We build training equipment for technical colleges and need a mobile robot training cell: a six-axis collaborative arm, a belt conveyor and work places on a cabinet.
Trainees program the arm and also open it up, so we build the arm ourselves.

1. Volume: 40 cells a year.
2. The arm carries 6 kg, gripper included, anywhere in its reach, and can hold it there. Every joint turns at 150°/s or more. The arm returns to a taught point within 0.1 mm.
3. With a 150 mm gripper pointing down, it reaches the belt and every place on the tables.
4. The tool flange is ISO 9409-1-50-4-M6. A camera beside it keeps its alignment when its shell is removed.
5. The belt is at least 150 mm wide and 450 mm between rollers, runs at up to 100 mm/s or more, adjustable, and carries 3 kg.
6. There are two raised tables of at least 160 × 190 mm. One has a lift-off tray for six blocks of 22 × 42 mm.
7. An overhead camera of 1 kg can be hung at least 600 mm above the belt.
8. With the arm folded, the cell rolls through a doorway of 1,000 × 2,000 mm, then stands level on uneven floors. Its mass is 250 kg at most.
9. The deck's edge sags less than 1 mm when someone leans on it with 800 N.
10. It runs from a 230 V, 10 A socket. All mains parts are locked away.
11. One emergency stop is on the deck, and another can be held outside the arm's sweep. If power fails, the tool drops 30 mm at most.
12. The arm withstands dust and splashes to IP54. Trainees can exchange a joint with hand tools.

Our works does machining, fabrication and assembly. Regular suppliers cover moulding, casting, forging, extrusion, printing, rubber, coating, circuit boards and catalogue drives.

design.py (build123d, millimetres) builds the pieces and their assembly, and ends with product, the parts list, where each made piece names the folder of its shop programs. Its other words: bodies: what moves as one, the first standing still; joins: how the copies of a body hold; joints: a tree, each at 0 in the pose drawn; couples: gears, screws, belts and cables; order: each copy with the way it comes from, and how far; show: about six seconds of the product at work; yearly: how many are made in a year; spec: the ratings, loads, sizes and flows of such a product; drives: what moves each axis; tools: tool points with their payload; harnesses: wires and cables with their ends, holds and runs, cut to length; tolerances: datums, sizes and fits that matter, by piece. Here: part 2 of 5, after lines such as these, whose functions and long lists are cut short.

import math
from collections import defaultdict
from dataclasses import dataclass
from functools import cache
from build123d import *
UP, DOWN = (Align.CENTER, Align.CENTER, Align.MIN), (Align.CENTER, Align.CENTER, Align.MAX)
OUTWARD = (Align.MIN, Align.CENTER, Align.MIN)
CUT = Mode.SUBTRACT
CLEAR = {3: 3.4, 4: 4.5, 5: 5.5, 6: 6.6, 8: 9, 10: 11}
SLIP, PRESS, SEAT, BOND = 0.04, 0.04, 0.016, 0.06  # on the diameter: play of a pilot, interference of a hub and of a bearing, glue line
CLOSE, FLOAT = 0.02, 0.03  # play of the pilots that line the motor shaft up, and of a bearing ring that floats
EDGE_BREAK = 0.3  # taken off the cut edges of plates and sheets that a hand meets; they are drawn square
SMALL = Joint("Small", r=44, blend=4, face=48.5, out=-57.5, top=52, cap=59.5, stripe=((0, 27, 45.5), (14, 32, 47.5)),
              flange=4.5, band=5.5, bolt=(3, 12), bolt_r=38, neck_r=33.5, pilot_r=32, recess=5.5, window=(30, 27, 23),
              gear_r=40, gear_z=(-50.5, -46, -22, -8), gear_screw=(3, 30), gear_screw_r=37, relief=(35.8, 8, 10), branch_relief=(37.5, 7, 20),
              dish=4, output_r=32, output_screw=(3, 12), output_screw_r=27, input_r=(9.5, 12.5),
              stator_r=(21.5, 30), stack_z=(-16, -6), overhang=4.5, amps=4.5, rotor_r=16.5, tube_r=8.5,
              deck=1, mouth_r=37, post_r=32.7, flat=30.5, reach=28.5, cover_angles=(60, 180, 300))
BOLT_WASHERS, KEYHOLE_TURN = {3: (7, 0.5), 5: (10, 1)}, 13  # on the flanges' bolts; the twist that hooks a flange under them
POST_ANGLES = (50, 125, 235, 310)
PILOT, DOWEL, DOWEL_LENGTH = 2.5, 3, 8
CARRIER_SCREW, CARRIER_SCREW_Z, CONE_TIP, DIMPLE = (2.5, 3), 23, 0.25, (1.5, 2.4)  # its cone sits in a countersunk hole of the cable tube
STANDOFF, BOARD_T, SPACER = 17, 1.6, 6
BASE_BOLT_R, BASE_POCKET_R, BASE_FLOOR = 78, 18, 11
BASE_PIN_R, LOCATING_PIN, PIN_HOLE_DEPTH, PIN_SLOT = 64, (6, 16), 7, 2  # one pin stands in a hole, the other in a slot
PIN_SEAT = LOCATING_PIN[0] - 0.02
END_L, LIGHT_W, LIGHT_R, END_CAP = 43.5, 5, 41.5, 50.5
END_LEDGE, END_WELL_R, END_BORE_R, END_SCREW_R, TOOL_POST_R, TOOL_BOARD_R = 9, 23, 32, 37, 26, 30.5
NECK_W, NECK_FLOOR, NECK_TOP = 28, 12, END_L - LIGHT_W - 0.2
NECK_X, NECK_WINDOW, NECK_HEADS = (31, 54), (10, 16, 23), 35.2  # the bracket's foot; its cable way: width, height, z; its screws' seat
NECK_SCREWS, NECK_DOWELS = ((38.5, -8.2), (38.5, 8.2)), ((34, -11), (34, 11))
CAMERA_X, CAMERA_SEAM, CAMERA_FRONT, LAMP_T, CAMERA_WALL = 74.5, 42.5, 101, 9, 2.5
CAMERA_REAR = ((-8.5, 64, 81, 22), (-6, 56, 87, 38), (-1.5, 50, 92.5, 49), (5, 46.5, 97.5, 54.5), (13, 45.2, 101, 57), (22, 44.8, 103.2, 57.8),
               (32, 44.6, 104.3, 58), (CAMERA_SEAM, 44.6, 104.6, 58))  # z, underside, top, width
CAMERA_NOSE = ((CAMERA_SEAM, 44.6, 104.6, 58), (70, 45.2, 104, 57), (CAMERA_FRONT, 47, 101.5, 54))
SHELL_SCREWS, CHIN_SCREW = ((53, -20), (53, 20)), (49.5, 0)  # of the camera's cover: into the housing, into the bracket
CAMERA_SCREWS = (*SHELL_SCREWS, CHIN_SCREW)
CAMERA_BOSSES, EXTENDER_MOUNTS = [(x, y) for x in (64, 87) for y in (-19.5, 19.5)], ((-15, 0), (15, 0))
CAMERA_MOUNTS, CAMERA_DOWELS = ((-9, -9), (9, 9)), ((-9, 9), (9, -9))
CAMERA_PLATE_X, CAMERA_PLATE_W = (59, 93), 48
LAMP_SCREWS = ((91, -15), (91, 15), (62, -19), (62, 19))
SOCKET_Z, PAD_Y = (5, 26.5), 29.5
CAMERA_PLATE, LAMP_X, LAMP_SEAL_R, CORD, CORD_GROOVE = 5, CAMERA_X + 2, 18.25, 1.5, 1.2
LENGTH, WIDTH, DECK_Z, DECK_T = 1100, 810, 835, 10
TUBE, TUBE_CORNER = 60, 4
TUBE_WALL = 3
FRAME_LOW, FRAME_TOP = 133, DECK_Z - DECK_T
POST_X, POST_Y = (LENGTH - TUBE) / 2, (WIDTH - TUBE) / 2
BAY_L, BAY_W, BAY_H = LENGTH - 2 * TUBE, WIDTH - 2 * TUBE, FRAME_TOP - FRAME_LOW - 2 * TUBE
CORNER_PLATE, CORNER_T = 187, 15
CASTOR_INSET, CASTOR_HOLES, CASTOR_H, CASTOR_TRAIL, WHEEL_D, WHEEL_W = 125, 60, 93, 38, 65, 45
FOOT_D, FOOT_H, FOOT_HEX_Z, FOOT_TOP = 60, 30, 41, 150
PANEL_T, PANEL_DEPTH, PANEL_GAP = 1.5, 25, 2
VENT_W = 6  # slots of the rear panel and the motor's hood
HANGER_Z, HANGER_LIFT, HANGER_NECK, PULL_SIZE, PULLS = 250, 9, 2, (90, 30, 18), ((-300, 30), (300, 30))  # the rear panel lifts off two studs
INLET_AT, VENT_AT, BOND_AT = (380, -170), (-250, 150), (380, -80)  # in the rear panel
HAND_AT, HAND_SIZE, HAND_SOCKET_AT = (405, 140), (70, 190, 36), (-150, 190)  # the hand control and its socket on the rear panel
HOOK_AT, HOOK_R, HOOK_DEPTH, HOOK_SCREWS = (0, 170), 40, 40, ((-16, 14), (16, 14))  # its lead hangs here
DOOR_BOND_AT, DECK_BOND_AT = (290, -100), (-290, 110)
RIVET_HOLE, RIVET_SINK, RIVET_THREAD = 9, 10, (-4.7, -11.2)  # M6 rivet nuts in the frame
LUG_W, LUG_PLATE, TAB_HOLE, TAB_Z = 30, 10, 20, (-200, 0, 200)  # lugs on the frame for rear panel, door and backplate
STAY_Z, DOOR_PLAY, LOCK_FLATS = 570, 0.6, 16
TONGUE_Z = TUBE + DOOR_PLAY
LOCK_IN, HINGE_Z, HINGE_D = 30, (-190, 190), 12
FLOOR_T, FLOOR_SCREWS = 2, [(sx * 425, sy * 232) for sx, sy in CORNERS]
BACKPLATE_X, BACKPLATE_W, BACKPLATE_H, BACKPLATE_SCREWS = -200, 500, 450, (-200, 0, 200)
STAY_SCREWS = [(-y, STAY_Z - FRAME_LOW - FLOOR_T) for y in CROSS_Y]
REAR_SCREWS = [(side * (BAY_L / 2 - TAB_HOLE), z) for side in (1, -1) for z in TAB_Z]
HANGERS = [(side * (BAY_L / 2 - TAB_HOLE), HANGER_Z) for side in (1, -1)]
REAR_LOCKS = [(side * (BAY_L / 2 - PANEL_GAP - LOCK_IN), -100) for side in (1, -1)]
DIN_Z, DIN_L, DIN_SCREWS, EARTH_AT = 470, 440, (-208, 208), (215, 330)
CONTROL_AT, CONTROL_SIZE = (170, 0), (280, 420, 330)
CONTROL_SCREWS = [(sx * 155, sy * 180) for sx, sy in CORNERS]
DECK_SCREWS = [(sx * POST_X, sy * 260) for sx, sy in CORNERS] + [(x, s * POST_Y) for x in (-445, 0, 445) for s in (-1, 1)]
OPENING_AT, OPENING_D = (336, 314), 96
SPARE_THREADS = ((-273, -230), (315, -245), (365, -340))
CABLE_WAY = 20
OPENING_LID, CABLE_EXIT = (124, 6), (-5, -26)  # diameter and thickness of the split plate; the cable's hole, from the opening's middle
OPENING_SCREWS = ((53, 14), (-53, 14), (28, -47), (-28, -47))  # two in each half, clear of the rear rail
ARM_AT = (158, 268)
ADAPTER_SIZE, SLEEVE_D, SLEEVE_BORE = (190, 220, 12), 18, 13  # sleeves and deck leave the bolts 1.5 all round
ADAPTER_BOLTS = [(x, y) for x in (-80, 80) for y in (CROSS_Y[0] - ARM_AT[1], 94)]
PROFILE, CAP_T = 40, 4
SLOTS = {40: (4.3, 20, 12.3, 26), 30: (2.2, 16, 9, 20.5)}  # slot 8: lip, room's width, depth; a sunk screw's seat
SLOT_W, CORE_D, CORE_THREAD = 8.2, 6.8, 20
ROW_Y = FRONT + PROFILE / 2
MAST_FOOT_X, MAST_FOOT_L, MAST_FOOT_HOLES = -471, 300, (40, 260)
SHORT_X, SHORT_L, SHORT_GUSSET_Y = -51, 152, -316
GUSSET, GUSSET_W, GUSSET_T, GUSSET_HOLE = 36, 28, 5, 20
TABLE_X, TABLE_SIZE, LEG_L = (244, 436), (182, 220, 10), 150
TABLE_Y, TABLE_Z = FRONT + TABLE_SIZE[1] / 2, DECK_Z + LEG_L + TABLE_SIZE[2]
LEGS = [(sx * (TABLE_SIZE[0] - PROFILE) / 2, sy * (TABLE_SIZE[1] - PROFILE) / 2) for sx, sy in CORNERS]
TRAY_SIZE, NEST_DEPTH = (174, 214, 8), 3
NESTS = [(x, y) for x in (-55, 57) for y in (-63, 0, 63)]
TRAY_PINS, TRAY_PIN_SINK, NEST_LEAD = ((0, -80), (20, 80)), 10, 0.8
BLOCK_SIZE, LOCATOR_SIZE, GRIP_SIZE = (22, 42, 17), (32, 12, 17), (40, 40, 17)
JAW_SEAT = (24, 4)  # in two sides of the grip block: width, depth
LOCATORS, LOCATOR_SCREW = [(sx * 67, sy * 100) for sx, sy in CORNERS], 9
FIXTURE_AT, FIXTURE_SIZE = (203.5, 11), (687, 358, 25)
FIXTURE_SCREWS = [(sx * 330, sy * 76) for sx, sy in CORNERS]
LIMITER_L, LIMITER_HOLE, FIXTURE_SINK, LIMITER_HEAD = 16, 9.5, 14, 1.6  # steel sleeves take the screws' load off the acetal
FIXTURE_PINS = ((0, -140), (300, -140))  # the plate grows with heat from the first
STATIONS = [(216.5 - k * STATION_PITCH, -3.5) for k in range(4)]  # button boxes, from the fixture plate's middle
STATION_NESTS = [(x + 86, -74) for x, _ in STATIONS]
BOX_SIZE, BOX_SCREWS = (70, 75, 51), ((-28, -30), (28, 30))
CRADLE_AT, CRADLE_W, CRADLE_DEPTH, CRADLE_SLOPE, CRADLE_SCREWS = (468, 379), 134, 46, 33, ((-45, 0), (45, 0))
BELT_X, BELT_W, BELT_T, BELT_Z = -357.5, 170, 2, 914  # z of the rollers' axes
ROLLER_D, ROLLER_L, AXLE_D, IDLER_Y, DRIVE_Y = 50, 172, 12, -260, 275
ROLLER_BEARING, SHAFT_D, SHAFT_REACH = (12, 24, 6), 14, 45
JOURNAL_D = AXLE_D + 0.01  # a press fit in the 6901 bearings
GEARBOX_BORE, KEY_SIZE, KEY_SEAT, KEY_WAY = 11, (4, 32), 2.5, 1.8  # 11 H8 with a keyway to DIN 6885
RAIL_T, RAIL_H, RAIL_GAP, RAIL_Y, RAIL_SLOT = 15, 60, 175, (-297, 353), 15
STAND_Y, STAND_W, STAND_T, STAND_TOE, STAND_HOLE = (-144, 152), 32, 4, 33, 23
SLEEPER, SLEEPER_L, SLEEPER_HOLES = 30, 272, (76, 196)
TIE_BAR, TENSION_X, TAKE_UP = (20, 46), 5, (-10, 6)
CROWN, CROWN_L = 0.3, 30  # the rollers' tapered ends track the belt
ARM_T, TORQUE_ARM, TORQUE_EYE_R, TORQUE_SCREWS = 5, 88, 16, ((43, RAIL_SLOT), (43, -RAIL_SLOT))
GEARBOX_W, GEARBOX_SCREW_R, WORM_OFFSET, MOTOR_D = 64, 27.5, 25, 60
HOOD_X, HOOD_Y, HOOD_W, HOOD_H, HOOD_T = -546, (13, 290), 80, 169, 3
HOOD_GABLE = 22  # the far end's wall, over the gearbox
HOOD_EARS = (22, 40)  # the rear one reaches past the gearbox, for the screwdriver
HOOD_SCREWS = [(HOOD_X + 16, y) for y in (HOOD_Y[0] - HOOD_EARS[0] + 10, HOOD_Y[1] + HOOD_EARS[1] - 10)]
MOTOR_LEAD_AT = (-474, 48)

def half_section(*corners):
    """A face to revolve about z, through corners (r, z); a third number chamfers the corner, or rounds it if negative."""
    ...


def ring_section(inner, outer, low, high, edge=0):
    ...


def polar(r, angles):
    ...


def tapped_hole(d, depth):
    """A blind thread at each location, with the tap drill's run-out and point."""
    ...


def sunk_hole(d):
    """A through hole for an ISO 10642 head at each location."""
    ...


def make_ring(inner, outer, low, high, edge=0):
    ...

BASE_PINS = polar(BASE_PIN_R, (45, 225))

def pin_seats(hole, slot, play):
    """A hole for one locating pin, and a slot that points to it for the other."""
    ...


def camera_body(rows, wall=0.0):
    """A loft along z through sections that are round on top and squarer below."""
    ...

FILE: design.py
@cache
def make_camera_housing():
    """A shell that slides over the camera's bracket from behind, and hangs on it."""
    room_rows = [(z + CAMERA_WALL * max(0, 1 - k / 4), *rest) for k, (z, *rest) in enumerate(CAMERA_REAR)]
    with BuildPart() as room:
        add(camera_body(room_rows, CAMERA_WALL))
        with Locations((0, 0, CAMERA_SEAM - 12)), Locations(*SHELL_SCREWS):
            Cylinder(5, 20, align=UP, mode=CUT)
        with BuildSketch(Plane.XY.offset(CAMERA_SEAM - CAMERA_PLATE)):
            for x, y in CAMERA_BOSSES:
                SlotCenterPoint((x, 1.3 * y), (x, y), 9)
        extrude(amount=-11, mode=CUT)
        for side in (1, -1):
            with Locations((CAMERA_X, side * (PAD_Y + 3), 12)):
                Box(15, 20, 44, mode=CUT)
    with BuildPart() as housing:
        add(camera_body(CAMERA_REAR))
        with BuildSketch(Plane.XZ):  # pads for the sockets and the free-move button
            with Locations((CAMERA_X, 19)):
                SlotOverall(44, 20, rotation=90)
        extrude(amount=PAD_Y, both=True)
        with BuildPart() as neck:
            with BuildSketch(Plane.YZ.offset(38)) as collar:
                with Locations((0, NECK_TOP)):
                    Rectangle(NECK_W + 4, 35.3, align=(Align.CENTER, Align.MAX))
                fillet(collar.vertices().group_by(Axis.Y)[0], 5)
            extrude(amount=16)
            Cylinder(SMALL.r + 0.2, 100, mode=CUT)
        add(room.part, mode=CUT)
        with Locations((0, 0, NECK_FLOOR - 0.3)):  # slot for the bracket's foot
            Box(NECK_X[1] + 0.3, NECK_W + 0.6, END_L, align=OUTWARD, mode=CUT)
        with Locations((0, 0, CAMERA_SEAM)):
            with Locations(*SHELL_SCREWS):
                Hole(2.3 / 2, 11)
            with Locations(*CAMERA_BOSSES):
                Hole(2.3 / 2, 14.5)
        with Locations(*[Pos(CAMERA_X, PAD_Y, z) * Rot(-90, 0, 0) for z in SOCKET_Z], Pos(CAMERA_X, -PAD_Y, 19) * Rot(90, 0, 0)):
            Cylinder(8.1 / 2, 12, align=DOWN, mode=CUT)
    return housing.part


def screw_flutes():
    """The three long grooves that lead to the camera cover's screws."""
    with BuildSketch(Plane.XY.offset(CAMERA_SEAM + 3)) as flutes:
        for x, y in CAMERA_SCREWS:
            way = Vector(x - CAMERA_X, y).normalized()
            SlotCenterPoint(Vector(x, y) + way * 6, (x, y), 6.6)
    return flutes.sketch


@cache
def make_camera_cover():
    with BuildPart() as room:
        add(camera_body(CAMERA_NOSE, CAMERA_WALL))
        split(bisect_by=Plane.XY.offset(CAMERA_FRONT - 6), keep=Keep.BOTTOM)
        with Locations(*CAMERA_SCREWS):
            Cylinder(5.3, 300, mode=CUT)
    with BuildPart() as cover:
        add(camera_body(CAMERA_NOSE))
        add(room.part, mode=CUT)
        extrude(screw_flutes(), amount=70, mode=CUT)
        with Locations((0, 0, CAMERA_SEAM)), Locations(*CAMERA_SCREWS):
            Hole(3.2 / 2, 5)
        with Locations((0, 0, CAMERA_FRONT)):
            with Locations((LAMP_X, 0)):
                CounterBoreHole(17, LAMP_SEAL_R + CORD / 2, CORD_GROOVE, 7)
            with Locations(*LAMP_SCREWS):
                Hole(1.7 / 2, 7)
    return cover.part


def neck_window():
    with BuildSketch(Plane.YZ.offset(NECK_X[0])) as window:
        with Locations((0, NECK_WINDOW[2])):
            RectangleRounded(*NECK_WINDOW[:2], 3.5)
    return window.sketch


@cache
def make_camera_bracket():
    """One piece of metal from the end module to the camera, with two dowels and two screws at each."""
    (inner, outer), (near, far), step = NECK_X, CAMERA_PLATE_X, CAMERA_NOSE[0][1]
    with BuildPart() as bracket:
        with BuildSketch(Plane.XY.offset(NECK_FLOOR)) as plan:
            with Locations((inner, 0)):
                Rectangle(near - inner, NECK_W, align=(Align.MIN, Align.CENTER))
            with Locations((near, 0)):
                Rectangle(far - near, CAMERA_PLATE_W, align=(Align.MIN, Align.CENTER))
            for x, width, r in ((inner, NECK_W, 1), (near, NECK_W, 6.5), (near, CAMERA_PLATE_W, 3), (far, CAMERA_PLATE_W, 6)):
                fillet([v for v in plan.vertices() if math.dist((v.X, abs(v.Y)), (x, width / 2)) < 0.01], r)
            with Locations(((near + far) / 2, -CAMERA_PLATE_W / 2)):  # way of the lamp's lead
                Circle(6.5, mode=CUT)
        extrude(amount=CAMERA_SEAM - NECK_FLOOR)
        with Locations((outer, 0, 0)):
            Box(far, 2 * CAMERA_PLATE_W, CAMERA_SEAM - CAMERA_PLATE, align=OUTWARD, mode=CUT)
        with Locations((0, 0, NECK_TOP)):  # the light ring passes here
            Box(step, 2 * NECK_W, LIGHT_W, align=OUTWARD, mode=CUT)
            with Locations(*NECK_SCREWS):
                CounterBoreHole(CLEAR[3] / 2, 6 / 2, NECK_TOP - NECK_HEADS)
        extrude(neck_window(), amount=outer - inner, mode=CUT)
        with Locations((0, 0, NECK_FLOOR)), Locations(*NECK_DOWELS):
            Cylinder((DOWEL + CLOSE) / 2, DOWEL_LENGTH / 2 + 0.5, align=UP, mode=CUT)
        with Locations((0, 0, CAMERA_SEAM)):
            with Locations(CHIN_SCREW):
                tapped_hole(3, 7.8)
            with Locations(*CAMERA_BOSSES):
                Hole(CLEAR[3] / 2)
            for places, d in ((CAMERA_MOUNTS, CLEAR[3]), (CAMERA_DOWELS, DOWEL - 0.02), (EXTENDER_MOUNTS, 3)):
                with Locations((CAMERA_X, 0)), Locations(*places):
                    Hole(d / 2)
    return bracket.part


@cache
def make_tool_board():
    with BuildPart() as board:
        with BuildSketch():
            Circle(TOOL_BOARD_R)
            Circle(7, mode=CUT)
            with Locations(*polar(TOOL_POST_R, POST_ANGLES)):
                Circle(1.6, mode=CUT)
        extrude(amount=BOARD_T)
    return board.part


# Sockets of the tool board: power, arm signals, digital and analogue tool lines, lamp, free-move button, the three other buttons,
# status lamps
TOOL_PLUGS = {"J1": ((-13.2, 0), 90), "J2": ((-23.5, 0), 90), "J3": ((3.5, 11.6), 0), "J4": ((-8.8, 11.6), 0), "J5": ((4.5, -11.6), 0), "J6": ((-6, -11.6), 0),
              "J7": ((6, -19.5), 0), "J8": ((6, 19), 0), "J9": ((-18.5, 12), 0), "J10": ((-4, -21), 0)}
EXTENDER_PLUGS = {"J1": ((-6, 0), 90), "J2": ((6, 0), 90)}  # camera cable, camera
DIGITAL_LINES, ANALOGUE_LINES = ("+24V_D", "DI0", "DI1", "DI2", "DO0", "DO1", "DO2", "GND"), ("+24V_A", "AI0", "GND")
USB_LINES, LAMP_LINES, STATUS_LINES = ("VBUS", "USB_DM", "USB_DP", "GND"), ("+5V", "LAMP"), ("+5V", "STATUS", "GND")
BUTTON_LINES = ("POINT", "GRIPPER", "VISION")


@cache
def make_extender_board():
    with BuildPart() as board:
        with BuildSketch():
            RectangleRounded(38, 28, 4)
            with Locations(*EXTENDER_MOUNTS):
                Circle(1.6, mode=CUT)
        extrude(amount=BOARD_T)
    return board.part


@cache
def make_camera():
    with BuildPart() as camera:
        with BuildSketch():
            RectangleRounded(26, 26, 3)
        extrude(amount=30)
        Cylinder(8, CAMERA_FRONT + LAMP_T - CAMERA_SEAM - 1.5, align=UP)
        with Locations(*CAMERA_MOUNTS):
            Cylinder(1.5, 6, align=UP, mode=CUT)
        with Locations(*CAMERA_DOWELS):
            Cylinder((DOWEL + SLIP) / 2, DOWEL_LENGTH / 2, align=UP, mode=CUT)
    return camera.part


@cache
def make_camera_lamp():
    _, low, high, width = CAMERA_NOSE[-1]
    with BuildPart() as lamp:
        add(camera_body((CAMERA_NOSE[-1], (CAMERA_FRONT + LAMP_T, low + 1, high - 1.5, width - 2))))
        with Locations((0, 0, CAMERA_FRONT + LAMP_T)):
            with Locations((CAMERA_X, 0)):
                CounterSinkHole(9, 11, counter_sink_angle=90)
            with Locations(*LAMP_SCREWS):
                CounterBoreHole(1.25, 2.4, 5)
    return lamp.part


@cache
def make_module_button():
    with BuildPart() as button:
        revolve(half_section((0, -9), (3.5, -9), (3.5, 0), (6.5, 0), (6.5, 2.2, 0.5), (4.4, 2.2), (4.4, 1.4), (4, 1.4), (4, 2.6, 0.5), (0, 2.6)), Axis.Z)
    return button.part


@cache
def make_free_button():
    with BuildPart() as button:
        with BuildSketch():
            SlotOverall(36, 15, rotation=90)
        extrude(amount=1.2)
        Cylinder(4, 8, align=DOWN)
    return button.part


@cache
def make_tool_socket():
    with BuildPart() as socket:
        with BuildSketch():
            RegularPolygon(6.5, 6, major_radius=False)
        extrude(amount=2)
        Cylinder(5, 4, align=UP)
        Cylinder(4, 8, align=DOWN)
        Cylinder(3.4, 4, align=UP, mode=CUT)
    return socket.part


# ---------------------------------------------------------------- sheet metal
@dataclass
class Folded:
    """A flat face with square flanges, bent up at a radius of one thickness.

    A flange is (middle of the face's edge, direction it leaves in, width of the bend, outline);
    the outline's x runs along the bend and its y up from where the bend ends."""
    t: float
    face: Sketch
    flanges: list

    def solid(self):
        t = self.t
        with BuildPart() as sheet:
            extrude(self.face, amount=t, dir=(0, 0, 1))
            for middle, heading, width, outline in self.flanges:
                edge = Pos(*middle) * Rot(0, 0, heading - 90)
                cut_face = Pos(0, 0, t / 2) * Face.make_rect(width, t, Plane.XZ)
                add(edge * Solid.revolve(cut_face, 90, Axis((0, 0, 2 * t), (1, 0, 0))))
                add(edge * Solid.extrude(Pos(0, 2 * t, 2 * t) * Rot(90, 0, 0) * outline.face(), (0, -t, 0)))
        return sheet.part


def lip(t, width, height, holes=(), d=0.0):
    """A plain flange's outline; height and holes are measured from the sheet's outer face."""
    with BuildSketch() as outline:
        Rectangle(width, height - 2 * t, align=(Align.CENTER, Align.MIN))
        fillet(outline.vertices().group_by(Axis.Y)[-1], 2)
        for x, y in holes:
            with Locations((x, y - 2 * t)):
                Circle(d / 2, mode=CUT)
    return outline.sketch


def lock_section(play=0.0):
    with BuildSketch() as section:
        Circle((19 + play) / 2)
        Rectangle(20, LOCK_FLATS + play, mode=Mode.INTERSECT)
    return section.sketch


def panel_sheet(bay, kind="plain"):
    """The plain panels and the rear one lie flat on tabs; the rear one is lower by its lift."""
    t, width, lift = PANEL_T, bay - 2 * PANEL_GAP, HANGER_LIFT * (kind == "rear")
    w, h = width - 4 * t * (kind == "door"), BAY_H - 2 * PANEL_GAP - 4 * t
    with BuildSketch() as face:
        with Locations((0, -lift / 2)):
            Rectangle(w, h - lift)
        if kind == "rear":  # mains inlet, earth stud, hand control's socket and hook, locks, screws, vents, pulls and keyholes
            with Locations((-INLET_AT[0], INLET_AT[1])):
                Rectangle(47.4, 27.4, mode=CUT)
            with Locations((-BOND_AT[0], BOND_AT[1]), *shifted(HOOK_AT, HOOK_SCREWS)):
                Circle(CLEAR[6] / 2, mode=CUT)
            with Locations(HAND_SOCKET_AT):
                Circle(16.4 / 2, mode=CUT)
            with Locations(*REAR_LOCKS):
                add(lock_section(0.3), mode=CUT)
            with Locations(*REAR_SCREWS):
                Circle(7.5 / 2, mode=CUT)
            with Locations((-VENT_AT[0], VENT_AT[1]), (-VENT_AT[0], -VENT_AT[1])), GridLocations(16, 0, 12, 1):
                SlotOverall(80, VENT_W, rotation=90, mode=CUT)
            with Locations(*PULLS):
                Rectangle(PULL_SIZE[0] + 0.4, PULL_SIZE[1] + 0.4, mode=CUT)
            for x, y in HANGERS:
                SlotCenterPoint((x, y - lift / 2), (x, y), 9.5, mode=CUT)
                with Locations((x, y - lift)):
                    Circle(14.5 / 2, mode=CUT)
        if kind == "door":  # the lock's hole with its two flats, and the earth stud
            with Locations((LOCK_IN - width / 2, 0)):
                add(lock_section(0.3), mode=CUT)
            with Locations(DOOR_BOND_AT):
                Circle(CLEAR[6] / 2, mode=CUT)
    side, rail = lip(t, h - 2, PANEL_DEPTH), lip(t, w - 2, PANEL_DEPTH)
    sides = [((w / 2, 0), 0, h - 2, side), ((-w / 2, 0), 180, h - 2, side)] if kind == "door" else []
    return Folded(t, face.sketch, [*sides, ((0, h / 2 - lift), 90, w - 2, rail), ((0, -h / 2), 270, w - 2, rail)])


def floor_sheet():
    t, length, width = FLOOR_T, BAY_L - 6, BAY_W - 6 - 4 * FLOOR_T
    with BuildSketch() as face:
        Rectangle(length, width)
        with Locations(*FLOOR_SCREWS, *[(BACKPLATE_X - 25, y) for y in BACKPLATE_SCREWS],
                       *[(CONTROL_AT[0] + x, CONTROL_AT[1] + y) for x, y in CONTROL_SCREWS]):
            Circle(7 / 2, mode=CUT)
    rim = lip(t, length, 40)
    return Folded(t, face.sketch, [((0, width / 2), 90, length, rim), ((0, -width / 2), 270, length, rim)])


def backplate_sheet():
    t, floor = FLOOR_T, FRAME_LOW + FLOOR_T
    with BuildSketch() as face:
        with Locations((0, 2 * t)):
            Rectangle(BACKPLATE_W, BACKPLATE_H, align=(Align.CENTER, Align.MIN))
        with Locations(*[(y, DIN_Z - floor) for y in DIN_SCREWS], (-EARTH_AT[0], EARTH_AT[1] - floor)):
            Circle(CLEAR[6] / 2, mode=CUT)
        with Locations(*STAY_SCREWS):
            Circle(7.5 / 2, mode=CUT)
    rim, middle = lip(t, BACKPLATE_H - 8, 20), 2 * t + BACKPLATE_H / 2
    return Folded(t, face.sketch, [((BACKPLATE_W / 2, middle), 0, BACKPLATE_H - 8, rim), ((-BACKPLATE_W / 2, middle), 180, BACKPLATE_H - 8, rim),
                                   ((0, 2 * t), 270, BACKPLATE_W - 8, lip(t, BACKPLATE_W - 8, 45, [(y, 25) for y in BACKPLATE_SCREWS], 7))])


def stand_sheet():
    t, foot = STAND_T, DECK_Z + SLEEPER - BELT_Z + 2 * STAND_T
    with BuildSketch() as face:
        with Locations((0, foot)):
            Rectangle(STAND_W, RAIL_H / 2 + 2 - foot, align=(Align.CENTER, Align.MIN))
        fillet(face.vertices().group_by(Axis.Y)[-1], 2)
        with Locations((0, RAIL_SLOT), (0, -RAIL_SLOT)):
            Circle(CLEAR[5] / 2, mode=CUT)
    return Folded(t, face.sketch, [((0, foot), 270, STAND_W, lip(t, STAND_W, STAND_TOE, [(0, STAND_HOLE)], 7))])


def hood_sheet():
    t, length = HOOD_T, HOOD_Y[1] - HOOD_Y[0]
    foot, roof = length + sum(HOOD_EARS), DRIVE_Y - TORQUE_EYE_R - HOOD_Y[0] - 2 * t
    middle = foot / 2 - HOOD_EARS[0]
    with BuildSketch() as face:
        with Locations((2 * t, 2 * t)):
            Rectangle(length - 2 * t, HOOD_H - 4 * t, align=Align.MIN)
        with Locations((-HOOD_EARS[0], 2 * t)):
            Rectangle(foot, 10, align=Align.MIN)
        with Locations((170, HOOD_H - 35)), GridLocations(12.5, 0, 15, 1):
            SlotOverall(46, VENT_W, rotation=90, mode=CUT)
    screws, end = [(y - HOOD_Y[0] - middle, x - HOOD_X) for x, y in HOOD_SCREWS], HOOD_H - 4 * t - 13
    return Folded(t, face.sketch, [((middle, 2 * t), 270, foot, lip(t, foot, 26, screws, 7)),
                                   ((2 * t, HOOD_H / 2 + 6), 180, end, lip(t, end, HOOD_W)),
                                   ((length, HOOD_H - 2 * t - 0.5 - HOOD_GABLE / 2), 0, HOOD_GABLE, lip(t, HOOD_GABLE, HOOD_W - 5)),
                                   ((2 * t + 0.5 + roof / 2, HOOD_H - 2 * t), 90, roof, lip(t, roof, HOOD_W))])


def cradle_foot_sheet():
    t, half = FLOOR_T, CRADLE_DEPTH / 2
    with BuildSketch() as face:
        Rectangle(CRADLE_W - 4 * t, CRADLE_DEPTH)
        with Locations(*CRADLE_SCREWS):
            Circle(CLEAR[6] / 2, mode=CUT)
    flanges = []
    for side in (1, -1):
        with BuildSketch() as cheek:
            heights = (1, 1 + CRADLE_DEPTH * math.tan(math.radians(CRADLE_SLOPE)))[::side]
            Polygon((-half, 0), (half, 0), (half, heights[1]), (-half, heights[0]), align=None)
        flanges.append(((side * (CRADLE_W / 2 - 2 * t), 0), 90 - side * 90, CRADLE_DEPTH, cheek.sketch))
    return Folded(t, face.sketch, flanges)


def cradle_tray_sheet():
    t, run = FLOOR_T, 54
    with BuildSketch() as face:
        Rectangle(CRADLE_W + 4, run, align=(Align.CENTER, Align.MAX))
        with Locations((0, -31)), GridLocations(86, 0, 2, 1):
            RectangleRounded(20, 24, 3, mode=CUT)
        RectangleRounded(64, 30, 4, mode=CUT)
    upper = [((side * (CRADLE_W / 2 - 5), -run), 270, 14, lip(t, 14, 13)) for side in (1, -1)]
    lower = [((side * 45, 0), 90, 14, lip(t, 14, 16)) for side in (1, -1)]  # the hand control rests against these
    return Folded(t, face.sketch, upper + lower)


@cache
def make_folded(sheet, *sizes):
    return sheet(*sizes).solid()


# ---------------------------------------------------------------- cabinet
@cache
def make_frame_tube(length, threads=(), bolts=()):
    """Square tube along x, with holes for rivet nuts in its top and holes right through for the sleeves of the arm's bolts.

    Both kinds are spotted in the welded frame, through bushes in the holes of its own deck, and then drilled to size."""
    with BuildPart() as tube:
        with BuildSketch(Plane.YZ):
            RectangleRounded(TUBE, TUBE, TUBE_CORNER)
            RectangleRounded(TUBE - 2 * TUBE_WALL, TUBE - 2 * TUBE_WALL, TUBE_CORNER - TUBE_WALL, mode=CUT)
        extrude(amount=length / 2, both=True)
        for x in threads:
            with Locations((x, 0, TUBE / 2)):
                CounterSinkHole(RIVET_HOLE / 2, RIVET_SINK / 2, 2 * TUBE_WALL, 90)
        for place in bolts:
            with Locations(place):
                Hole(SLEEVE_D / 2)
        with Locations((60, 0, -TUBE / 2)):  # vent for welding
            Hole(5 / 2, 2 * TUBE_WALL)
    return tube.part


def make_front_rail():
    return make_frame_tube(BAY_L, tuple(x for x, y in DECK_SCREWS if y == -POST_Y))


def make_rear_rail():
    bolts = tuple((ARM_AT[0] + x, ARM_AT[1] + y - POST_Y) for x, y in ADAPTER_BOLTS if y > 0)
    return make_frame_tube(BAY_L, tuple(x for x, y in DECK_SCREWS if y == POST_Y), bolts)


def make_side_rail():
    return make_frame_tube(BAY_W, tuple(y for x, y in DECK_SCREWS if x == POST_X))


def make_cross_member():
    return make_frame_tube(BAY_L, (), tuple((ARM_AT[0] + x, 0) for x, y in ADAPTER_BOLTS if y < 0))


@cache
def make_corner_post():
    with BuildPart() as post:
        with BuildSketch():
            RectangleRounded(TUBE, TUBE, TUBE_CORNER)
            RectangleRounded(TUBE - 2 * TUBE_WALL, TUBE - 2 * TUBE_WALL, TUBE_CORNER - TUBE_WALL, mode=CUT)
        extrude(amount=(FRAME_TOP - FRAME_LOW) / 2, both=True)
    return post.part


STAY_HOLE = FRAME_TOP - TUBE - STAY_Z


@cache
def make_frame_lug(reach, t=LUG_PLATE, hole=6):
    """Welded on by its end at x = 0, with an M6 thread or a wider hole at x = -reach."""
    with BuildPart() as lug:
        with BuildSketch() as outline:
            Rectangle(reach + 10, LUG_W, align=(Align.MAX, Align.CENTER))
            fillet(outline.vertices().group_by(Axis.X)[0], 5)
            with Locations((-reach, 0)):
                Circle(hole / 2, mode=CUT)
        extrude(amount=t)
    return lug.part


@cache
def make_corner_plate():
    """Its origin is the cabinet's corner, at the front right."""
    with BuildPart() as plate:
        with BuildSketch():
            RectangleRounded(CORNER_PLATE, CORNER_PLATE, TUBE_CORNER, align=(Align.MAX, Align.MIN))
        extrude(amount=CORNER_T)
        with Locations((-TUBE / 2, TUBE / 2)):
            Hole(16 / 2)
        with Locations((-CASTOR_INSET, CASTOR_INSET)), GridLocations(CASTOR_HOLES, CASTOR_HOLES, 2, 2):
            Hole(8 / 2)
        along, across = LENGTH / 2 - FLOOR_SCREWS[1][0], WIDTH / 2 - FLOOR_SCREWS[1][1]
        with Locations((-along, across), (-across, along)):
            Hole(6 / 2)
    return plate.part


def shifted(origin, points):
    return [(origin[0] + x, origin[1] + y) for x, y in points]


SLEEPER_X = BELT_X - SLEEPER_L / 2
LEG_PLACES = [place for x in TABLE_X for place in shifted((x, TABLE_Y), LEGS)]
DECK_GUSSETS = ((SHORT_X + PROFILE / 2, SHORT_GUSSET_Y, 1), (SHORT_X - PROFILE / 2, SHORT_GUSSET_Y + 30, -1),
                (TABLE_X[0] - LEGS[0][0] + PROFILE / 2, ROW_Y, 1), (TABLE_X[0] + LEGS[0][0] - PROFILE / 2, ROW_Y, -1))  # corner, and way of the toe

@cache
def make_deck():
    with BuildPart() as deck:
        with BuildSketch():
            RectangleRounded(LENGTH, WIDTH, 2)
            with Locations(OPENING_AT):
                Circle(OPENING_D / 2, mode=CUT)
            with Locations(*shifted(FIXTURE_AT, STATIONS), MOTOR_LEAD_AT):  # cable ways
                Circle(CABLE_WAY / 2, mode=CUT)
            with Locations(*shifted(ARM_AT, ADAPTER_BOLTS)):
                Circle(SLEEVE_BORE / 2, mode=CUT)
            with Locations(*shifted(OPENING_AT, OPENING_SCREWS)):
                Circle(CLEAR[6] / 2, mode=CUT)
        extrude(amount=DECK_T)
        with Locations((0, 0, DECK_T)), Locations(*DECK_SCREWS):
            sunk_hole(6)
        with Locations(*[Pos(x, y) * Rot(180, 0, 0) for x, y in LEG_PLACES]):
            sunk_hole(8)
        with Locations(*[(MAST_FOOT_X + x, ROW_Y) for x in MAST_FOOT_HOLES], *[(SLEEPER_X + x, y) for x in SLEEPER_HOLES for y in STAND_Y],
                       *[(x + way * GUSSET_HOLE, y) for x, y, way in DECK_GUSSETS], *shifted(FIXTURE_AT, FIXTURE_SCREWS),
                       *shifted(CRADLE_AT, CRADLE_SCREWS), *HOOD_SCREWS, *SPARE_THREADS, DECK_BOND_AT):
            Hole(6 / 2)
        with Locations(*shifted(FIXTURE_AT, FIXTURE_PINS)):
            Hole(PIN_SEAT / 2)
    return deck.part


@cache
def make_cable_plate(side):
    """Half of the plate on the deck's opening, in front of the robot cable (-1) or behind it (1)."""
    size, t = OPENING_LID
    with BuildPart() as plate:
        with BuildSketch():
            Circle(size / 2)
            with Locations((0, CABLE_EXIT[1] + side * 0.1)):
                Rectangle(2 * size, size, align=(Align.CENTER, Align.MIN if side > 0 else Align.MAX), mode=Mode.INTERSECT)
            with Locations(CABLE_EXIT):
                Circle(CABLE_WAY / 2, mode=CUT)
        extrude(amount=t)
        with Locations(*[p for p in OPENING_SCREWS if side * (p[1] - CABLE_EXIT[1]) > 0]):
            Hole(6 / 2)
    return plate.part


@cache
def make_arm_adapter():
    with BuildPart() as plate:
        with BuildSketch():
            RectangleRounded(*ADAPTER_SIZE[:2], 10)
        extrude(amount=ADAPTER_SIZE[2])
        with Locations((0, 0, ADAPTER_SIZE[2])), Locations(*ADAPTER_BOLTS):
            sunk_hole(10)
        with PolarLocations(BASE_BOLT_R, 4, 45):
            Hole(10 / 2)
        with Locations((0, 0, ADAPTER_SIZE[2])), Locations(*BASE_PINS):
            Hole(PIN_SEAT / 2)
    return plate.part


@cache
def make_levelling_foot():
    with BuildPart() as foot:
        revolve(half_section((0, 0), (FOOT_D / 2, 0, 1), (FOOT_D / 2, 13), (19, FOOT_H), (9, FOOT_H), (6, FOOT_H + 6), (8, FOOT_HEX_Z),
                             (8, FOOT_TOP, 1), (0, FOOT_TOP)), Axis.Z)
        with BuildSketch(Plane.XY.offset(FOOT_HEX_Z)):
            RegularPolygon(12, 6, major_radius=False)
        extrude(amount=8)
    return foot.part


@cache
def make_castor_plate():
    with BuildPart() as plate:
        with BuildSketch():
            RectangleRounded(CASTOR_HOLES + 22, CASTOR_HOLES + 22, 8)
            with GridLocations(CASTOR_HOLES, CASTOR_HOLES, 2, 2):
                Circle(CLEAR[8] / 2, mode=CUT)
        extrude(amount=-4)
        Cylinder(28, 12, align=DOWN)
        revolve(half_section((0, -12), (6, -12), (6, -16.2), (10, -16.2), (10, -19), (0, -19)), Axis.Z)  # king pin
    return plate.part


CASTOR_AXLE = Pos(CASTOR_TRAIL, 0, WHEEL_D / 2 - CASTOR_H) * Rot(90, 0, 0)


@cache
def make_castor_fork():
    axle_z = WHEEL_D / 2 - CASTOR_H
    with BuildPart() as fork:
        with BuildSketch(Plane.XZ) as side:
            Polygon((-28, -12.1), (-28, -20), (CASTOR_TRAIL - 6, axle_z - 11), (CASTOR_TRAIL + 14, axle_z - 11), (30, -12.1), align=None)
            fillet(side.vertices().group_by(Axis.Y)[0], 7)
        extrude(amount=WHEEL_W / 2 + 3.2, both=True)
        with Locations((0, 0, -16.1)):
            Box(200, WHEEL_W + 0.4, 100, align=DOWN, mode=CUT)
        Hole(6.1, 20)
        with Locations(CASTOR_AXLE):
            Cylinder(5, WHEEL_W + 12)
    return fork.part


def make_castor_wheel():
    return make_ring(5.1, WHEEL_D / 2, -WHEEL_W / 2, WHEEL_W / 2, 2)


@cache
def make_hinge_pin():
    with BuildPart() as half:
        revolve(half_section((0, -40), (HINGE_D / 2, -40, -4), (HINGE_D / 2, 0), (3.45, 0), (3.45, 22, 0.5), (0, 22)), Axis.Z)
        with Locations((3, 8, -20)):  # welding leg
            Box(8, 10, 30)
    return half.part


@cache
def make_hinge_socket():
    with BuildPart() as half:
        revolve(half_section((3.5, 0), (HINGE_D / 2, 0), (HINGE_D / 2, 40, -4), (0, 40), (0, 23), (3.5, 23)), Axis.Z)
        with Locations((3, -9, 20)):
            Box(8, 10, 30)
    return half.part


@cache
def make_lock_body():
    with BuildPart() as body:
        revolve(half_section((0, -4), (13, -4, 1.5), (13, 0), (0, 0)), Axis.Z)
        extrude(lock_section(), amount=TONGUE_Z - 0.1)
        Hole(6.05)
    return body.part


@cache
def make_lock_spindle():
    with BuildPart() as spindle:
        revolve(half_section((0, -7), (8, -7), (8, -4), (6, -4), (6, TONGUE_Z), (0, TONGUE_Z)), Axis.Z)
        Box(8, 8, TONGUE_Z + 2.7, align=UP)
        with Locations((0, 0, TONGUE_Z + 3)):
            Hole(5 / 2, 22)
    return spindle.part


@cache
def make_lock_tongue():
    with BuildPart() as tongue:
        with BuildSketch():
            SlotCenterPoint((-19, 0), (0, 0), 18)
            Rectangle(8.1, 8.1, mode=CUT)
        extrude(amount=3)
    return tongue.part


@cache
def make_cable_gland():
    with BuildPart() as gland:
        revolve(half_section((4.5, -8), (8, -8), (8, 5.5), (10.5, 5.5), (10.5, 25, -4), (4.5, 25)), Axis.Z)
        with BuildSketch():
            RegularPolygon(9.5, 6, major_radius=False, rotation=30)
            Circle(8, mode=CUT)
        extrude(amount=3.5)
    return gland.part


@cache
def make_grommet():
    r = CABLE_WAY / 2 + 0.25
    with BuildPart() as grommet:
        revolve(half_section((8, -DECK_T, 0.5), (r, -DECK_T, 0.5), (r, 0), (12, 0), (12, 1.5), (8, 1.5, 1)), Axis.Z)
    return grommet.part


@cache
def make_control_box():
    with BuildPart() as box:
        Box(*CONTROL_SIZE, align=UP)
        fillet(box.edges().filter_by(Axis.Z), 8)
        Box(CONTROL_SIZE[0] + 56, CONTROL_SIZE[1] - 30, 2, align=UP)
        with Locations(*CONTROL_SCREWS):
            Hole(7 / 2)
        with Locations((0, CONTROL_SIZE[1] / 2, 170), (0, -CONTROL_SIZE[1] / 2, 170)), GridLocations(20, 0, 9, 1):
            Box(8, 6, 160, mode=CUT)  # vents
    return box.part


@cache
def make_din_rail():
    with BuildPart() as rail:  # EN 60715, 35 x 7.5
        with BuildSketch(Plane.YZ):
            Polygon((-13.5, 0), (13.5, 0), (13.5, 6.5), (17.5, 6.5), (17.5, 7.5), (12.5, 7.5), (12.5, 1), (-12.5, 1), (-12.5, 7.5),
                    (-17.5, 7.5), (-17.5, 6.5), (-13.5, 6.5), align=None)
        extrude(amount=DIN_L / 2, both=True)
        with Locations(*[(x, 0) for x in DIN_SCREWS]):
            Hole(CLEAR[6] / 2)
    return rail.part


@cache
def make_din_unit(width, depth):
    """A housing whose catches snap behind the rail's lips."""
    with BuildPart() as unit:
        with BuildSketch(Plane.YZ):
            Polygon((-45, 4), (-18, 4), (-17, 6.5), (-17.6, 6.5), (-17.6, 7.5), (17.6, 7.5), (17.6, 6.5), (17, 6.5), (18, 4), (45, 4),
                    (45, depth - 18), (23, depth - 18), (23, depth), (-23, depth), (-23, depth - 18), (-45, depth - 18), align=None)
        extrude(amount=width / 2, both=True)
    return unit.part


@cache
def make_mains_inlet():
    with BuildPart() as inlet:  # IEC 60320 C14
        Box(51, 31, 2.5, align=DOWN)
        Box(47, 27, 24, align=UP)
        with BuildSketch(Plane.YZ):  # catches
            Polygon((-14.2, PANEL_T), (14.2, PANEL_T), (13, 8), (-13, 8), align=None)
        extrude(amount=6, both=True)
        with Locations((-9, 0, -2.5)):
            Box(24, 17, 17, align=UP, mode=CUT)
        with Locations((15, 0, -2.5)):
            Box(10, 18, 3, align=DOWN)  # rocker
    return inlet.part


@cache
def make_panel_pull():
    width, height, depth = PULL_SIZE
    with BuildPart() as pull:
        Box(width + 10, height + 10, 2, align=DOWN)
        Box(*PULL_SIZE, align=UP)
        with BuildSketch(Plane.YZ):  # catches
            Polygon((-height / 2 - 0.8, PANEL_T), (height / 2 + 0.8, PANEL_T), (height / 2 - 0.5, 8), (0.5 - height / 2, 8), align=None)
        extrude(amount=20, both=True)
        with Locations((0, 0, -2)):
            Box(width - 3, height - 3, depth, align=UP, mode=CUT)
    return pull.part


HAND_STOP_Y, HAND_MAGNET, HAND_MAGNETS = HAND_SIZE[1] / 2 - 35, (20, 3), ((0, -60), (0, 60))


@cache
def make_hand_magnet():
    with BuildPart() as magnet:
        Cylinder(HAND_MAGNET[0] / 2, HAND_MAGNET[1], align=UP)
    return magnet.part


@cache
def make_hand_control():
    """Its back, with two pockets for magnets, lies on z = 0. Below the stop button stand RESET, START and PAUSE."""
    with BuildPart() as case:
        with BuildSketch():
            RectangleRounded(*HAND_SIZE[:2], 20)
        extrude(amount=HAND_SIZE[2])
        fillet(case.edges().group_by(Axis.Z)[-1], 6)
        with Locations(*HAND_MAGNETS):
            Cylinder((HAND_MAGNET[0] + BOND) / 2, HAND_MAGNET[1], align=UP, mode=CUT)
        with Locations((0, 0, HAND_SIZE[2])):
            with Locations((0, HAND_STOP_Y)):
                Hole(6.05, 8)
            with Locations((0, -25)), GridLocations(0, 35, 1, 3):
                Cylinder(10, 2, align=UP)
    return case.part


@cache
def make_hand_socket():
    with BuildPart() as socket:  # IEC 61076-2-101, M12, on an M16 x 1.5 shank
        with BuildSketch():
            RegularPolygon(9.5, 6, major_radius=False)
        extrude(amount=4)
        Cylinder(7.5, 12, align=UP)
        Cylinder(8, 10, align=DOWN)
    return socket.part


@cache
def make_lead_hook():
    with BuildPart() as hook:
        revolve(half_section((0, 0), (HOOK_R, 0), (HOOK_R, HOOK_DEPTH), (HOOK_R + 14, HOOK_DEPTH), (HOOK_R + 14, HOOK_DEPTH + 3),
                             (HOOK_R - 3, HOOK_DEPTH + 3), (HOOK_R - 3, 3), (0, 3)), Axis.Z, 180)
        with Locations(*HOOK_SCREWS):
            Hole(7 / 2)
    return hook.part


@cache
def make_tie_mount():
    with BuildPart() as mount:
        Box(25, 25, 2, align=UP)
        Box(10, 8, 6, align=UP)
        with Locations((0, 0, 2)):
            Box(5.5, 8, 2, align=UP, mode=CUT)
    return mount.part


# ---------------------------------------------------------------- profiles and fixtures
def profile_section(size):
    lip_t, room, depth, _ = SLOTS[size]
    half, wide = size / 2, size / 2 - depth + room / 2 - SLOT_W / 2
    with BuildSketch() as section:
        RectangleRounded(size, size, 2)
        Circle(CORE_D / 2, mode=CUT)
        side = [(half + 1, SLOT_W / 2), (half - lip_t, SLOT_W / 2), (half - lip_t, room / 2), (wide, room / 2), (half - depth, SLOT_W / 2)]
        with PolarLocations(0, 4):
            Polygon(*side, *[(x, -y) for x, y in reversed(side)], align=None, mode=CUT)
        with GridLocations(0.76 * size, 0.76 * size, 2, 2):
            Circle(size / 4 - 6 if size < 40 else 3, mode=CUT)
    return section.sketch


@cache
def make_profile(size, length, tapped=(), sunk=(), screw=6, under=()):
    """Slotted profile along z, with M8 threads in the ends listed, sunk holes across it from +y, and for M8 from -y."""
    with BuildPart() as profile:
        extrude(profile_section(size), amount=length)
        for z in tapped:
            with Locations((0, 0, z)):
                Cylinder(8 / 2, 2 * CORE_THREAD, mode=CUT)
        for side, d, z in [(1, screw, z) for z in sunk] + [(-1, 8, z) for z in under]:
            with Locations(Pos(0, side * size / 2, z) * Rot(-90 * side, 0, 0)):
                CounterBoreHole(CLEAR[d] / 2, 0.75 * d + 1, size - SLOTS[size][3])
    return profile.part


@cache
def make_end_cap(size):
    with BuildPart() as cap:
        with BuildSketch():
            RectangleRounded(size, size, 2)
        extrude(amount=CAP_T)
        revolve(half_section((0, -8), (CORE_D / 2 + 0.02, -8, 0.5), (CORE_D / 2 + 0.02, 0), (0, 0)), Axis.Z)
    return cap.part


@cache
def make_gusset():
    with BuildPart() as gusset:
        with BuildSketch(Plane.XZ):
            with BuildLine():
                Polyline((GUSSET_T, GUSSET), (0, GUSSET), (0, 0), (GUSSET, 0), (GUSSET, GUSSET_T))
                RadiusArc((GUSSET, GUSSET_T), (GUSSET_T, GUSSET), 60)
            make_face()
        extrude(amount=GUSSET_W / 2, both=True)
        with Locations((GUSSET_T, 0, GUSSET_T)):
            Box(GUSSET, GUSSET_W - 6, GUSSET, align=(Align.MIN, Align.CENTER, Align.MIN), mode=CUT)
        with Locations((GUSSET_HOLE, 0, 0), Pos(0, 0, GUSSET_HOLE) * Rot(0, 90, 0)):
            Hole(7 / 2)
    return gusset.part


@cache
def make_slot_nut():
    with BuildPart() as nut:
        with BuildSketch(Plane.YZ):
            side = [(3.9, 1.2), (3.9, 0), (6.75, 0), (6.75, -3), (4.35, -5.4)]
            Polygon(*[(-x, y) for x, y in side], *reversed(side), align=None)
        extrude(amount=10, both=True)
        Hole(6 / 2)
    return nut.part


@cache
def make_table_top():
    with BuildPart() as top:
        with BuildSketch():
            RectangleRounded(*TABLE_SIZE[:2], 2)
        extrude(amount=-TABLE_SIZE[2])
        with Locations(*LEGS):
            sunk_hole(8)
        with Locations(*TRAY_PINS):
            Hole(PIN_SEAT / 2)
    return top.part


def nests(places, z):
    with BuildSketch(Plane.XY.offset(z)) as pockets:
        with Locations(*places):
            RectangleRounded(BLOCK_SIZE[0] + 1, BLOCK_SIZE[1] + 1, 2.5)
    return pockets.sketch


def nest_mouths(places, z):
    """The lead-in round each nest."""
    return [Solid.extrude_taper(face, (0, 0, NEST_LEAD), -45) for face in nests(places, z - NEST_LEAD).faces()]


LOCATOR_SCREWS = [(x + side * LOCATOR_SCREW, y) for x, y in (*LOCATORS, (0, 0)) for side in (-1, 1)]


@cache
def make_tray():
    with BuildPart() as tray:
        with BuildSketch():
            RectangleRounded(*TRAY_SIZE[:2], 2)
        extrude(amount=TRAY_SIZE[2])
        extrude(nests(NESTS, TRAY_SIZE[2]), amount=-NEST_DEPTH, mode=CUT)
        add(nest_mouths(NESTS, TRAY_SIZE[2]), mode=CUT)
        with Locations(*[Pos(x, y) * Rot(180, 0, 0) for x, y in LOCATOR_SCREWS]):
            sunk_hole(4)
        with Locations(*[Pos(x, y) * Rot(180, 0, 0) for x, y in TRAY_PINS]):
            CounterSinkHole(6.4 / 2, TRAY_PIN_SINK / 2, counter_sink_angle=90)
    return tray.part


@cache
def make_block(size, screwed=False, jaws=False):
    with BuildPart() as block:
        with BuildSketch():
            RectangleRounded(*size[:2], 2)
            if jaws:
                with GridLocations(0, size[1], 1, 2):
                    RectangleRounded(JAW_SEAT[0], 2 * JAW_SEAT[1], 3.5, mode=CUT)
        extrude(amount=size[2])
        if screwed:
            with Locations(Rot(180, 0, 0)), Locations((-LOCATOR_SCREW, 0), (LOCATOR_SCREW, 0)):
                tapped_hole(4, 9.5)
    return block.part


@cache
def make_fixture_plate():
    length, width, t = FIXTURE_SIZE
    with BuildPart() as plate:
        with BuildSketch():
            RectangleRounded(length, width, 2)
            with Locations((ARM_AT[0] - FIXTURE_AT[0], ARM_AT[1] - FIXTURE_AT[1])):  # room for the arm's adapter
                RectangleRounded(ADAPTER_SIZE[0] + 8, ADAPTER_SIZE[1] + 8, 14, mode=CUT)
        extrude(amount=t)
        extrude(nests(STATION_NESTS, t), amount=-NEST_DEPTH, mode=CUT)
        add(nest_mouths(STATION_NESTS, t), mode=CUT)
        extrude(pin_seats(*FIXTURE_PINS, 0.1), amount=PIN_HOLE_DEPTH, dir=(0, 0, 1), mode=CUT)
        with BuildSketch(Plane.XY.offset(t)):  # slot for a station's card
            with Locations((308, -124)):
                RectangleRounded(48, 8, 2.5)
        extrude(amount=-NEST_DEPTH, mode=CUT)
        with Locations((0, 0, t)), Locations(*FIXTURE_SCREWS):
            CounterBoreHole(LIMITER_HOLE / 2, FIXTURE_SINK / 2, t - LIMITER_L)
        with Locations(*STATIONS):
            Hole(CABLE_WAY / 2)
        with Locations(*[Pos(x, y) * Rot(180, 0, 0) for station in STATIONS for x, y in shifted(station, BOX_SCREWS)]):
            CounterBoreHole(CLEAR[4] / 2, 9 / 2, 19)
    return plate.part


@cache
def make_button_box():
    width, depth, height = BOX_SIZE
    with BuildPart() as box:
        with BuildSketch():
            RectangleRounded(width, depth, 2)
        extrude(amount=height)
        with BuildSketch():
            Rectangle(width - 6, depth - 6)
            with Locations(*BOX_SCREWS):
                RectangleRounded(12, 12, 3, mode=CUT)
        extrude(amount=height - 3, mode=CUT)
        Hole(22.3 / 2)  # IEC 60947-5-1, 22 mm
        with Locations(*BOX_SCREWS):
            Hole(3.3 / 2, 13)
    return box.part


@cache
def make_switch_body():
    with BuildPart() as body:
        revolve(half_section((0, -32), (10, -32), (10, -12), (11, -12), (11, 0), (14, 0), (14, 3, 0.5), (6.05, 3), (6.05, -8), (0, -8)), Axis.Z)
    return body.part


@cache
def make_switch_head(d, height):
    with BuildPart() as head:
        revolve(half_section((0, -6), (6, -6), (6, 5), (d / 2, 5), (d / 2, height, -1.5), (0, height)), Axis.Z)
    return head.part


# ---------------------------------------------------------------- conveyor
def rail_section():
    """x from the inner face outward, with two slots of 6 in the outer face."""
    with BuildSketch() as section:
        RectangleRounded(RAIL_T, RAIL_H, 0.5, align=(Align.MIN, Align.CENTER))
        with Locations((RAIL_T, RAIL_SLOT), (RAIL_T, -RAIL_SLOT)):
            Rectangle(4, 6.2, mode=CUT)
            with Locations((-3.9, 0)):
                RectangleRounded(4.2, 11, 0.5, mode=CUT)
    return section.sketch


def axle_slot():
    with BuildSketch() as slot:
        SlotCenterPoint((IDLER_Y + sum(TAKE_UP) / 2, 0), (IDLER_Y + TAKE_UP[1], 0), AXLE_D + 0.2)
    return slot.sketch


@cache
def make_conveyor_rail():
    """Along y, with its inner face on x = 0; turned over, it serves on the other side."""
    near, far = RAIL_Y
    with BuildPart() as rail:
        extrude(Plane.XZ.offset(-far) * rail_section(), amount=far - near)
        with BuildPart(mode=Mode.INTERSECT) as round_ends:
            with BuildSketch(Plane.YZ):
                with Locations(((near + far) / 2, 0)):
                    SlotOverall(far - near, RAIL_H + 0.2)
            extrude(amount=RAIL_T)
            chamfer(round_ends.faces().filter_by(Axis.X).edges(), EDGE_BREAK)
        with BuildSketch(Plane.YZ):  # the idler's axle slides here
            add(axle_slot())
        extrude(amount=8.5, mode=CUT)
        with Locations(Plane.YZ):
            with Locations((DRIVE_Y, 0)):
                Cylinder((ROLLER_BEARING[1] - SEAT) / 2, ROLLER_BEARING[2], align=UP, mode=CUT)
                Cylinder(9, ROLLER_BEARING[2] + 1.5, align=UP, mode=CUT)
            with Locations(*[(y, s * RAIL_SLOT) for y in STAND_Y for s in (-1, 1)]):
                Hole(CLEAR[5] / 2)
        with Locations(Pos(TENSION_X, near, 0) * Rot(90, 0, 0)):  # tension screw
            CounterSinkHole(CLEAR[4] / 2, 1.12 * 4, IDLER_Y - near, 90)
    return rail.part


@cache
def make_motor_rail():
    with BuildPart() as rail:
        add(make_conveyor_rail())
        with Locations(Plane.YZ):
            with Locations((DRIVE_Y, 0)):
                Hole(14 / 2)
            with Locations(*shifted((DRIVE_Y, 0), TORQUE_SCREWS)):
                Hole(5 / 2)
    return rail.part


@cache
def make_tie_bar():
    with BuildPart() as bar:
        Box(RAIL_GAP, *TIE_BAR)
        for side in (1, -1):
            with Locations(Pos(side * RAIL_GAP / 2, 0, 0) * Rot(0, side * 90, 0)), Locations((RAIL_SLOT, 0), (-RAIL_SLOT, 0)):
                tapped_hole(5, 13)
    return bar.part


@cache
def make_slider_bed():
    with BuildPart() as bed:
        with BuildSketch():
            RectangleRounded(RAIL_GAP - 1, DRIVE_Y - IDLER_Y - ROLLER_D - 10, 3)
        extrude(amount=2)
    return bed.part


def make_roller_hub():
    """Takes a bearing's place in the drive roller."""
    return make_ring((SHAFT_D - PRESS) / 2, (ROLLER_BEARING[1] - SEAT + PRESS) / 2, 0, ROLLER_BEARING[2], 0.3)


DRIVE_SHAFT_END = RAIL_GAP / 2 + RAIL_T + ARM_T + SHAFT_REACH
KEY_PLACE = Pos(GEARBOX_BORE / 2 - KEY_SEAT, 0, DRIVE_SHAFT_END - SHAFT_REACH / 2) * Rot(0, 90, 0)


@cache
def make_key():
    width, length = KEY_SIZE
    with BuildPart() as key:
        with BuildSketch():
            SlotOverall(length, width)
        extrude(amount=width)
    return key.part


@cache
def make_drive_shaft():
    half, journal, seat, stub = RAIL_GAP / 2, JOURNAL_D / 2, SHAFT_D / 2, GEARBOX_BORE / 2 - 0.005
    with BuildPart() as shaft:
        revolve(half_section((0, -half - 6.5), (journal, -half - 6.5, 0.5), (journal, -half), (seat, -half, 0.3), (seat, half, 0.3), (journal, half),
                             (journal, half + 7, 0.3), (stub, half + 7), (stub, DRIVE_SHAFT_END, 0.5), (0, DRIVE_SHAFT_END)), Axis.Z)
        add(KEY_PLACE * make_key(), mode=CUT)
    return shaft.part


@cache
def make_roller():
    half, seat, floor = ROLLER_L / 2, (ROLLER_BEARING[1] - SEAT) / 2, ROLLER_L / 2 - ROLLER_BEARING[2]
    with BuildPart() as roller:
        revolve(half_section((seat, -half, 0.5), (ROLLER_D / 2 - CROWN, -half, 0.8), (ROLLER_D / 2, CROWN_L - half),
                             (ROLLER_D / 2, half - CROWN_L), (ROLLER_D / 2 - CROWN, half, 0.8), (seat, half, 0.5), (seat, floor),
                             (10, floor), (10, -floor), (seat, -floor)), Axis.Z)
    return roller.part


@cache
def make_idler_axle():
    half = RAIL_GAP / 2 + 8.3
    with BuildPart() as axle:
        revolve(half_section((0, -half), (JOURNAL_D / 2, -half, 0.5), (JOURNAL_D / 2, half, 0.5), (0, half)), Axis.Z)
        with Locations(*[Pos(0, 0, s * (RAIL_GAP / 2 + TENSION_X)) * Rot(90, 0, 0) for s in (-1, 1)]):
            Hole(4 / 2)
    return axle.part


@cache
def make_belt():
    with BuildPart() as belt:
        with BuildSketch(Plane.YZ):
            SlotCenterToCenter(DRIVE_Y - IDLER_Y, ROLLER_D + 2 * BELT_T)
            SlotCenterToCenter(DRIVE_Y - IDLER_Y, ROLLER_D, mode=CUT)
        extrude(amount=BELT_W / 2, both=True)
    return belt.part


@cache
def make_torque_arm():
    with BuildPart() as arm:
        with BuildSketch() as plate:
            Polygon((-44, -28), (52, -28), (52, 18), (TORQUE_EYE_R - 2, TORQUE_ARM + 7), (2 - TORQUE_EYE_R, TORQUE_ARM + 7), (-44, 30), align=None)
            fillet(plate.vertices().filter_by_position(Axis.Y, -31, 31), 4)
            with Locations((0, TORQUE_ARM)):
                Circle(TORQUE_EYE_R)
            Circle(8, mode=CUT)
            with Locations(*TORQUE_SCREWS):
                Circle(CLEAR[5] / 2, mode=CUT)
        extrude(amount=ARM_T)
        with Locations((0, 0, ARM_T)), PolarLocations(GEARBOX_SCREW_R, 4, 45):
            sunk_hole(4)
    return arm.part


def make_torque_eye():
    return make_ring(4, TORQUE_EYE_R - 2, 0, 16)


@cache
def make_gearmotor():
    """z along the output, from its mounting face; the motor lies along -x, over the worm wheel."""
    with BuildPart() as unit:
        with BuildSketch():
            with Locations((0, 11)):
                RectangleRounded(72, 92, 10)
        extrude(amount=-GEARBOX_W)
        with Locations(Pos(-36, WORM_OFFSET, -GEARBOX_W / 2) * Rot(0, -90, 0)):
            add(Solid.revolve(half_section((0, 0), (22, 0), (22, 18), (31.5, 18), (31.5, 34), (24, 34), (24, 54), (MOTOR_D / 2, 54, 2),
                                           (MOTOR_D / 2, 156, 3), (0, 156)), 360, Axis.Z))
        Hole(12.1, 100)
        revolve(ring_section(12, 14.1, 7.9 - GEARBOX_W, -7.9), Axis.Z, mode=CUT)
        with PolarLocations(GEARBOX_SCREW_R, 4, 45):
            Hole(4 / 2, 14)
    return unit.part


@cache
def make_gearmotor_sleeve():
    with BuildPart() as sleeve:
        Cylinder(12, GEARBOX_W - 1, align=DOWN)
        revolve(ring_section(11, 14, 8.5 - GEARBOX_W, -7.5), Axis.Z)  # shoulders between the gearbox's bearings
        Hole(GEARBOX_BORE / 2)
        Box(GEARBOX_BORE / 2 + KEY_WAY, KEY_SIZE[0] + 0.02, GEARBOX_W, align=(Align.MIN, Align.CENTER, Align.MAX), mode=CUT)
    return sleeve.part


# ---------------------------------------------------------------- fasteners
@cache
def make_screw(kind, d, length):
    key = {2.2: 1.5, 2.5: 2, 2.9: 2, 3: 2.5, 4: 3, 4.2: 3, 5: 4, 6: 5, 8: 6, 10: 8}[d] * (1 if kind == "Cap screw" else 0.8)
    tip = ((0, -length), (d / 2, -length, 0.1 * d))
    with BuildPart() as screw:
        if kind == "Hexagon bolt":
            across, top = {3: (5.5, 2), 5: (8, 3.5)}[d]
            revolve(half_section(*tip, (d / 2, 0), (0, 0)), Axis.Z)
            with BuildSketch():
                RegularPolygon(across / 2, 6, major_radius=False)
            extrude(amount=top)
            return screw.part
        if kind == "Countersunk screw":
            top, head = 0, ((d / 2, -0.62 * d), (1.12 * d, 0))
        elif kind == "Cap screw":
            r = {2.5: 4.5, 3: 5.5, 4: 7, 5: 8.5, 6: 10, 8: 13, 10: 16}[d] / 2
            top, head = d, ((d / 2, 0), (r, 0), (r, d, 0.1 * d))
        else:
            r, top = (0.875 if d >= 6 else 0.95) * d, (0.55 if kind == "Button screw" else 0.8) * d
            head = ((d / 2, 0), (r, 0), (r, top, -0.45 * d))
        revolve(half_section(*tip, *head, (0, top)), Axis.Z)
        with BuildSketch(Plane.XY.offset(top)):
            RegularPolygon(key / 2, 6, major_radius=False)
        extrude(amount=-0.4 * d, mode=CUT)
    return screw.part


@cache
def make_nut(d, across, height, collar=0):
    with BuildPart() as nut:
        with BuildSketch():
            RegularPolygon(across / 2, 6, major_radius=False)
            Circle(d / 2, mode=CUT)
        extrude(amount=height)
        if collar:
            revolve(ring_section(d / 2, across / 2 - 0.7, height, height + collar), Axis.Z)
    return nut.part


@cache
def make_rivet_nut():
    """M6, at its length when set; the collar that folds out behind the wall isn't drawn"""
    r = RIVET_HOLE / 2
    with BuildPart() as nut:
        revolve(half_section((3.6, RIVET_THREAD[0]), (3, RIVET_THREAD[0]), (3, RIVET_THREAD[1]), (r, RIVET_THREAD[1], 0.4),
                             (r, r - RIVET_SINK / 2), (RIVET_SINK / 2, 0), (3.6, 0)), Axis.Z)
    return nut.part


@cache
def make_link_bolt(d, length):
    """A hexagon bolt with a captive washer, whose underside is the origin."""
    outside, t = BOLT_WASHERS[d]
    with BuildPart() as bolt:
        add(Pos(0, 0, t) * make_screw("Hexagon bolt", d, length))
        Cylinder(outside / 2, t, align=UP)
    return bolt.part


@cache
def make_set_screw(d, length, cone=False):
    with BuildPart() as screw:
        revolve(half_section((0, -length), (d / 2, -length, (d - CONE_TIP) / 2 if cone else d / 6), (d / 2, 0), (0, 0)), Axis.Z)
        with BuildSketch():
            RegularPolygon(d / 4, 6, major_radius=False)
        extrude(amount=-length / 3, mode=CUT)
    return screw.part


@cache
def make_hanger_screw():
    with BuildPart() as screw:  # DIN 923
        revolve(half_section((0, -9), (3, -9, 0.6), (3, 0), (4, 0), (4, HANGER_NECK), (6.5, HANGER_NECK), (6.5, HANGER_NECK + 3.1, 0.5),
                             (0, HANGER_NECK + 3.1)), Axis.Z)
        with Locations((0, 0, HANGER_NECK + 1.6)):
            Box(14, 1.6, 2, align=UP, mode=CUT)
    return screw.part


@cache
def make_weld_stud():
    with BuildPart() as stud:  # ISO 13918 PT
        revolve(half_section((0, 0), (3.75, 0), (3.75, 1), (3, 1), (3, 12, 0.6), (0, 12)), Axis.Z)
    return stud.part


@cache
def make_flange_nut():
    with BuildPart() as nut:  # DIN 6923
        add(make_nut(6, 10, 6))
        revolve(half_section((3, 0), (7.1, 0), (7.1, 1.1), (4.9, 2), (3, 2)), Axis.Z)
    return nut.part


def make_limiter():
    top = LIMITER_L + LIMITER_HEAD
    with BuildPart() as sleeve:
        revolve(half_section((3.2, 0), (4, 0), (4, LIMITER_L), (6, LIMITER_L), (6, top), (3.2, top)), Axis.Z)
    return sleeve.part
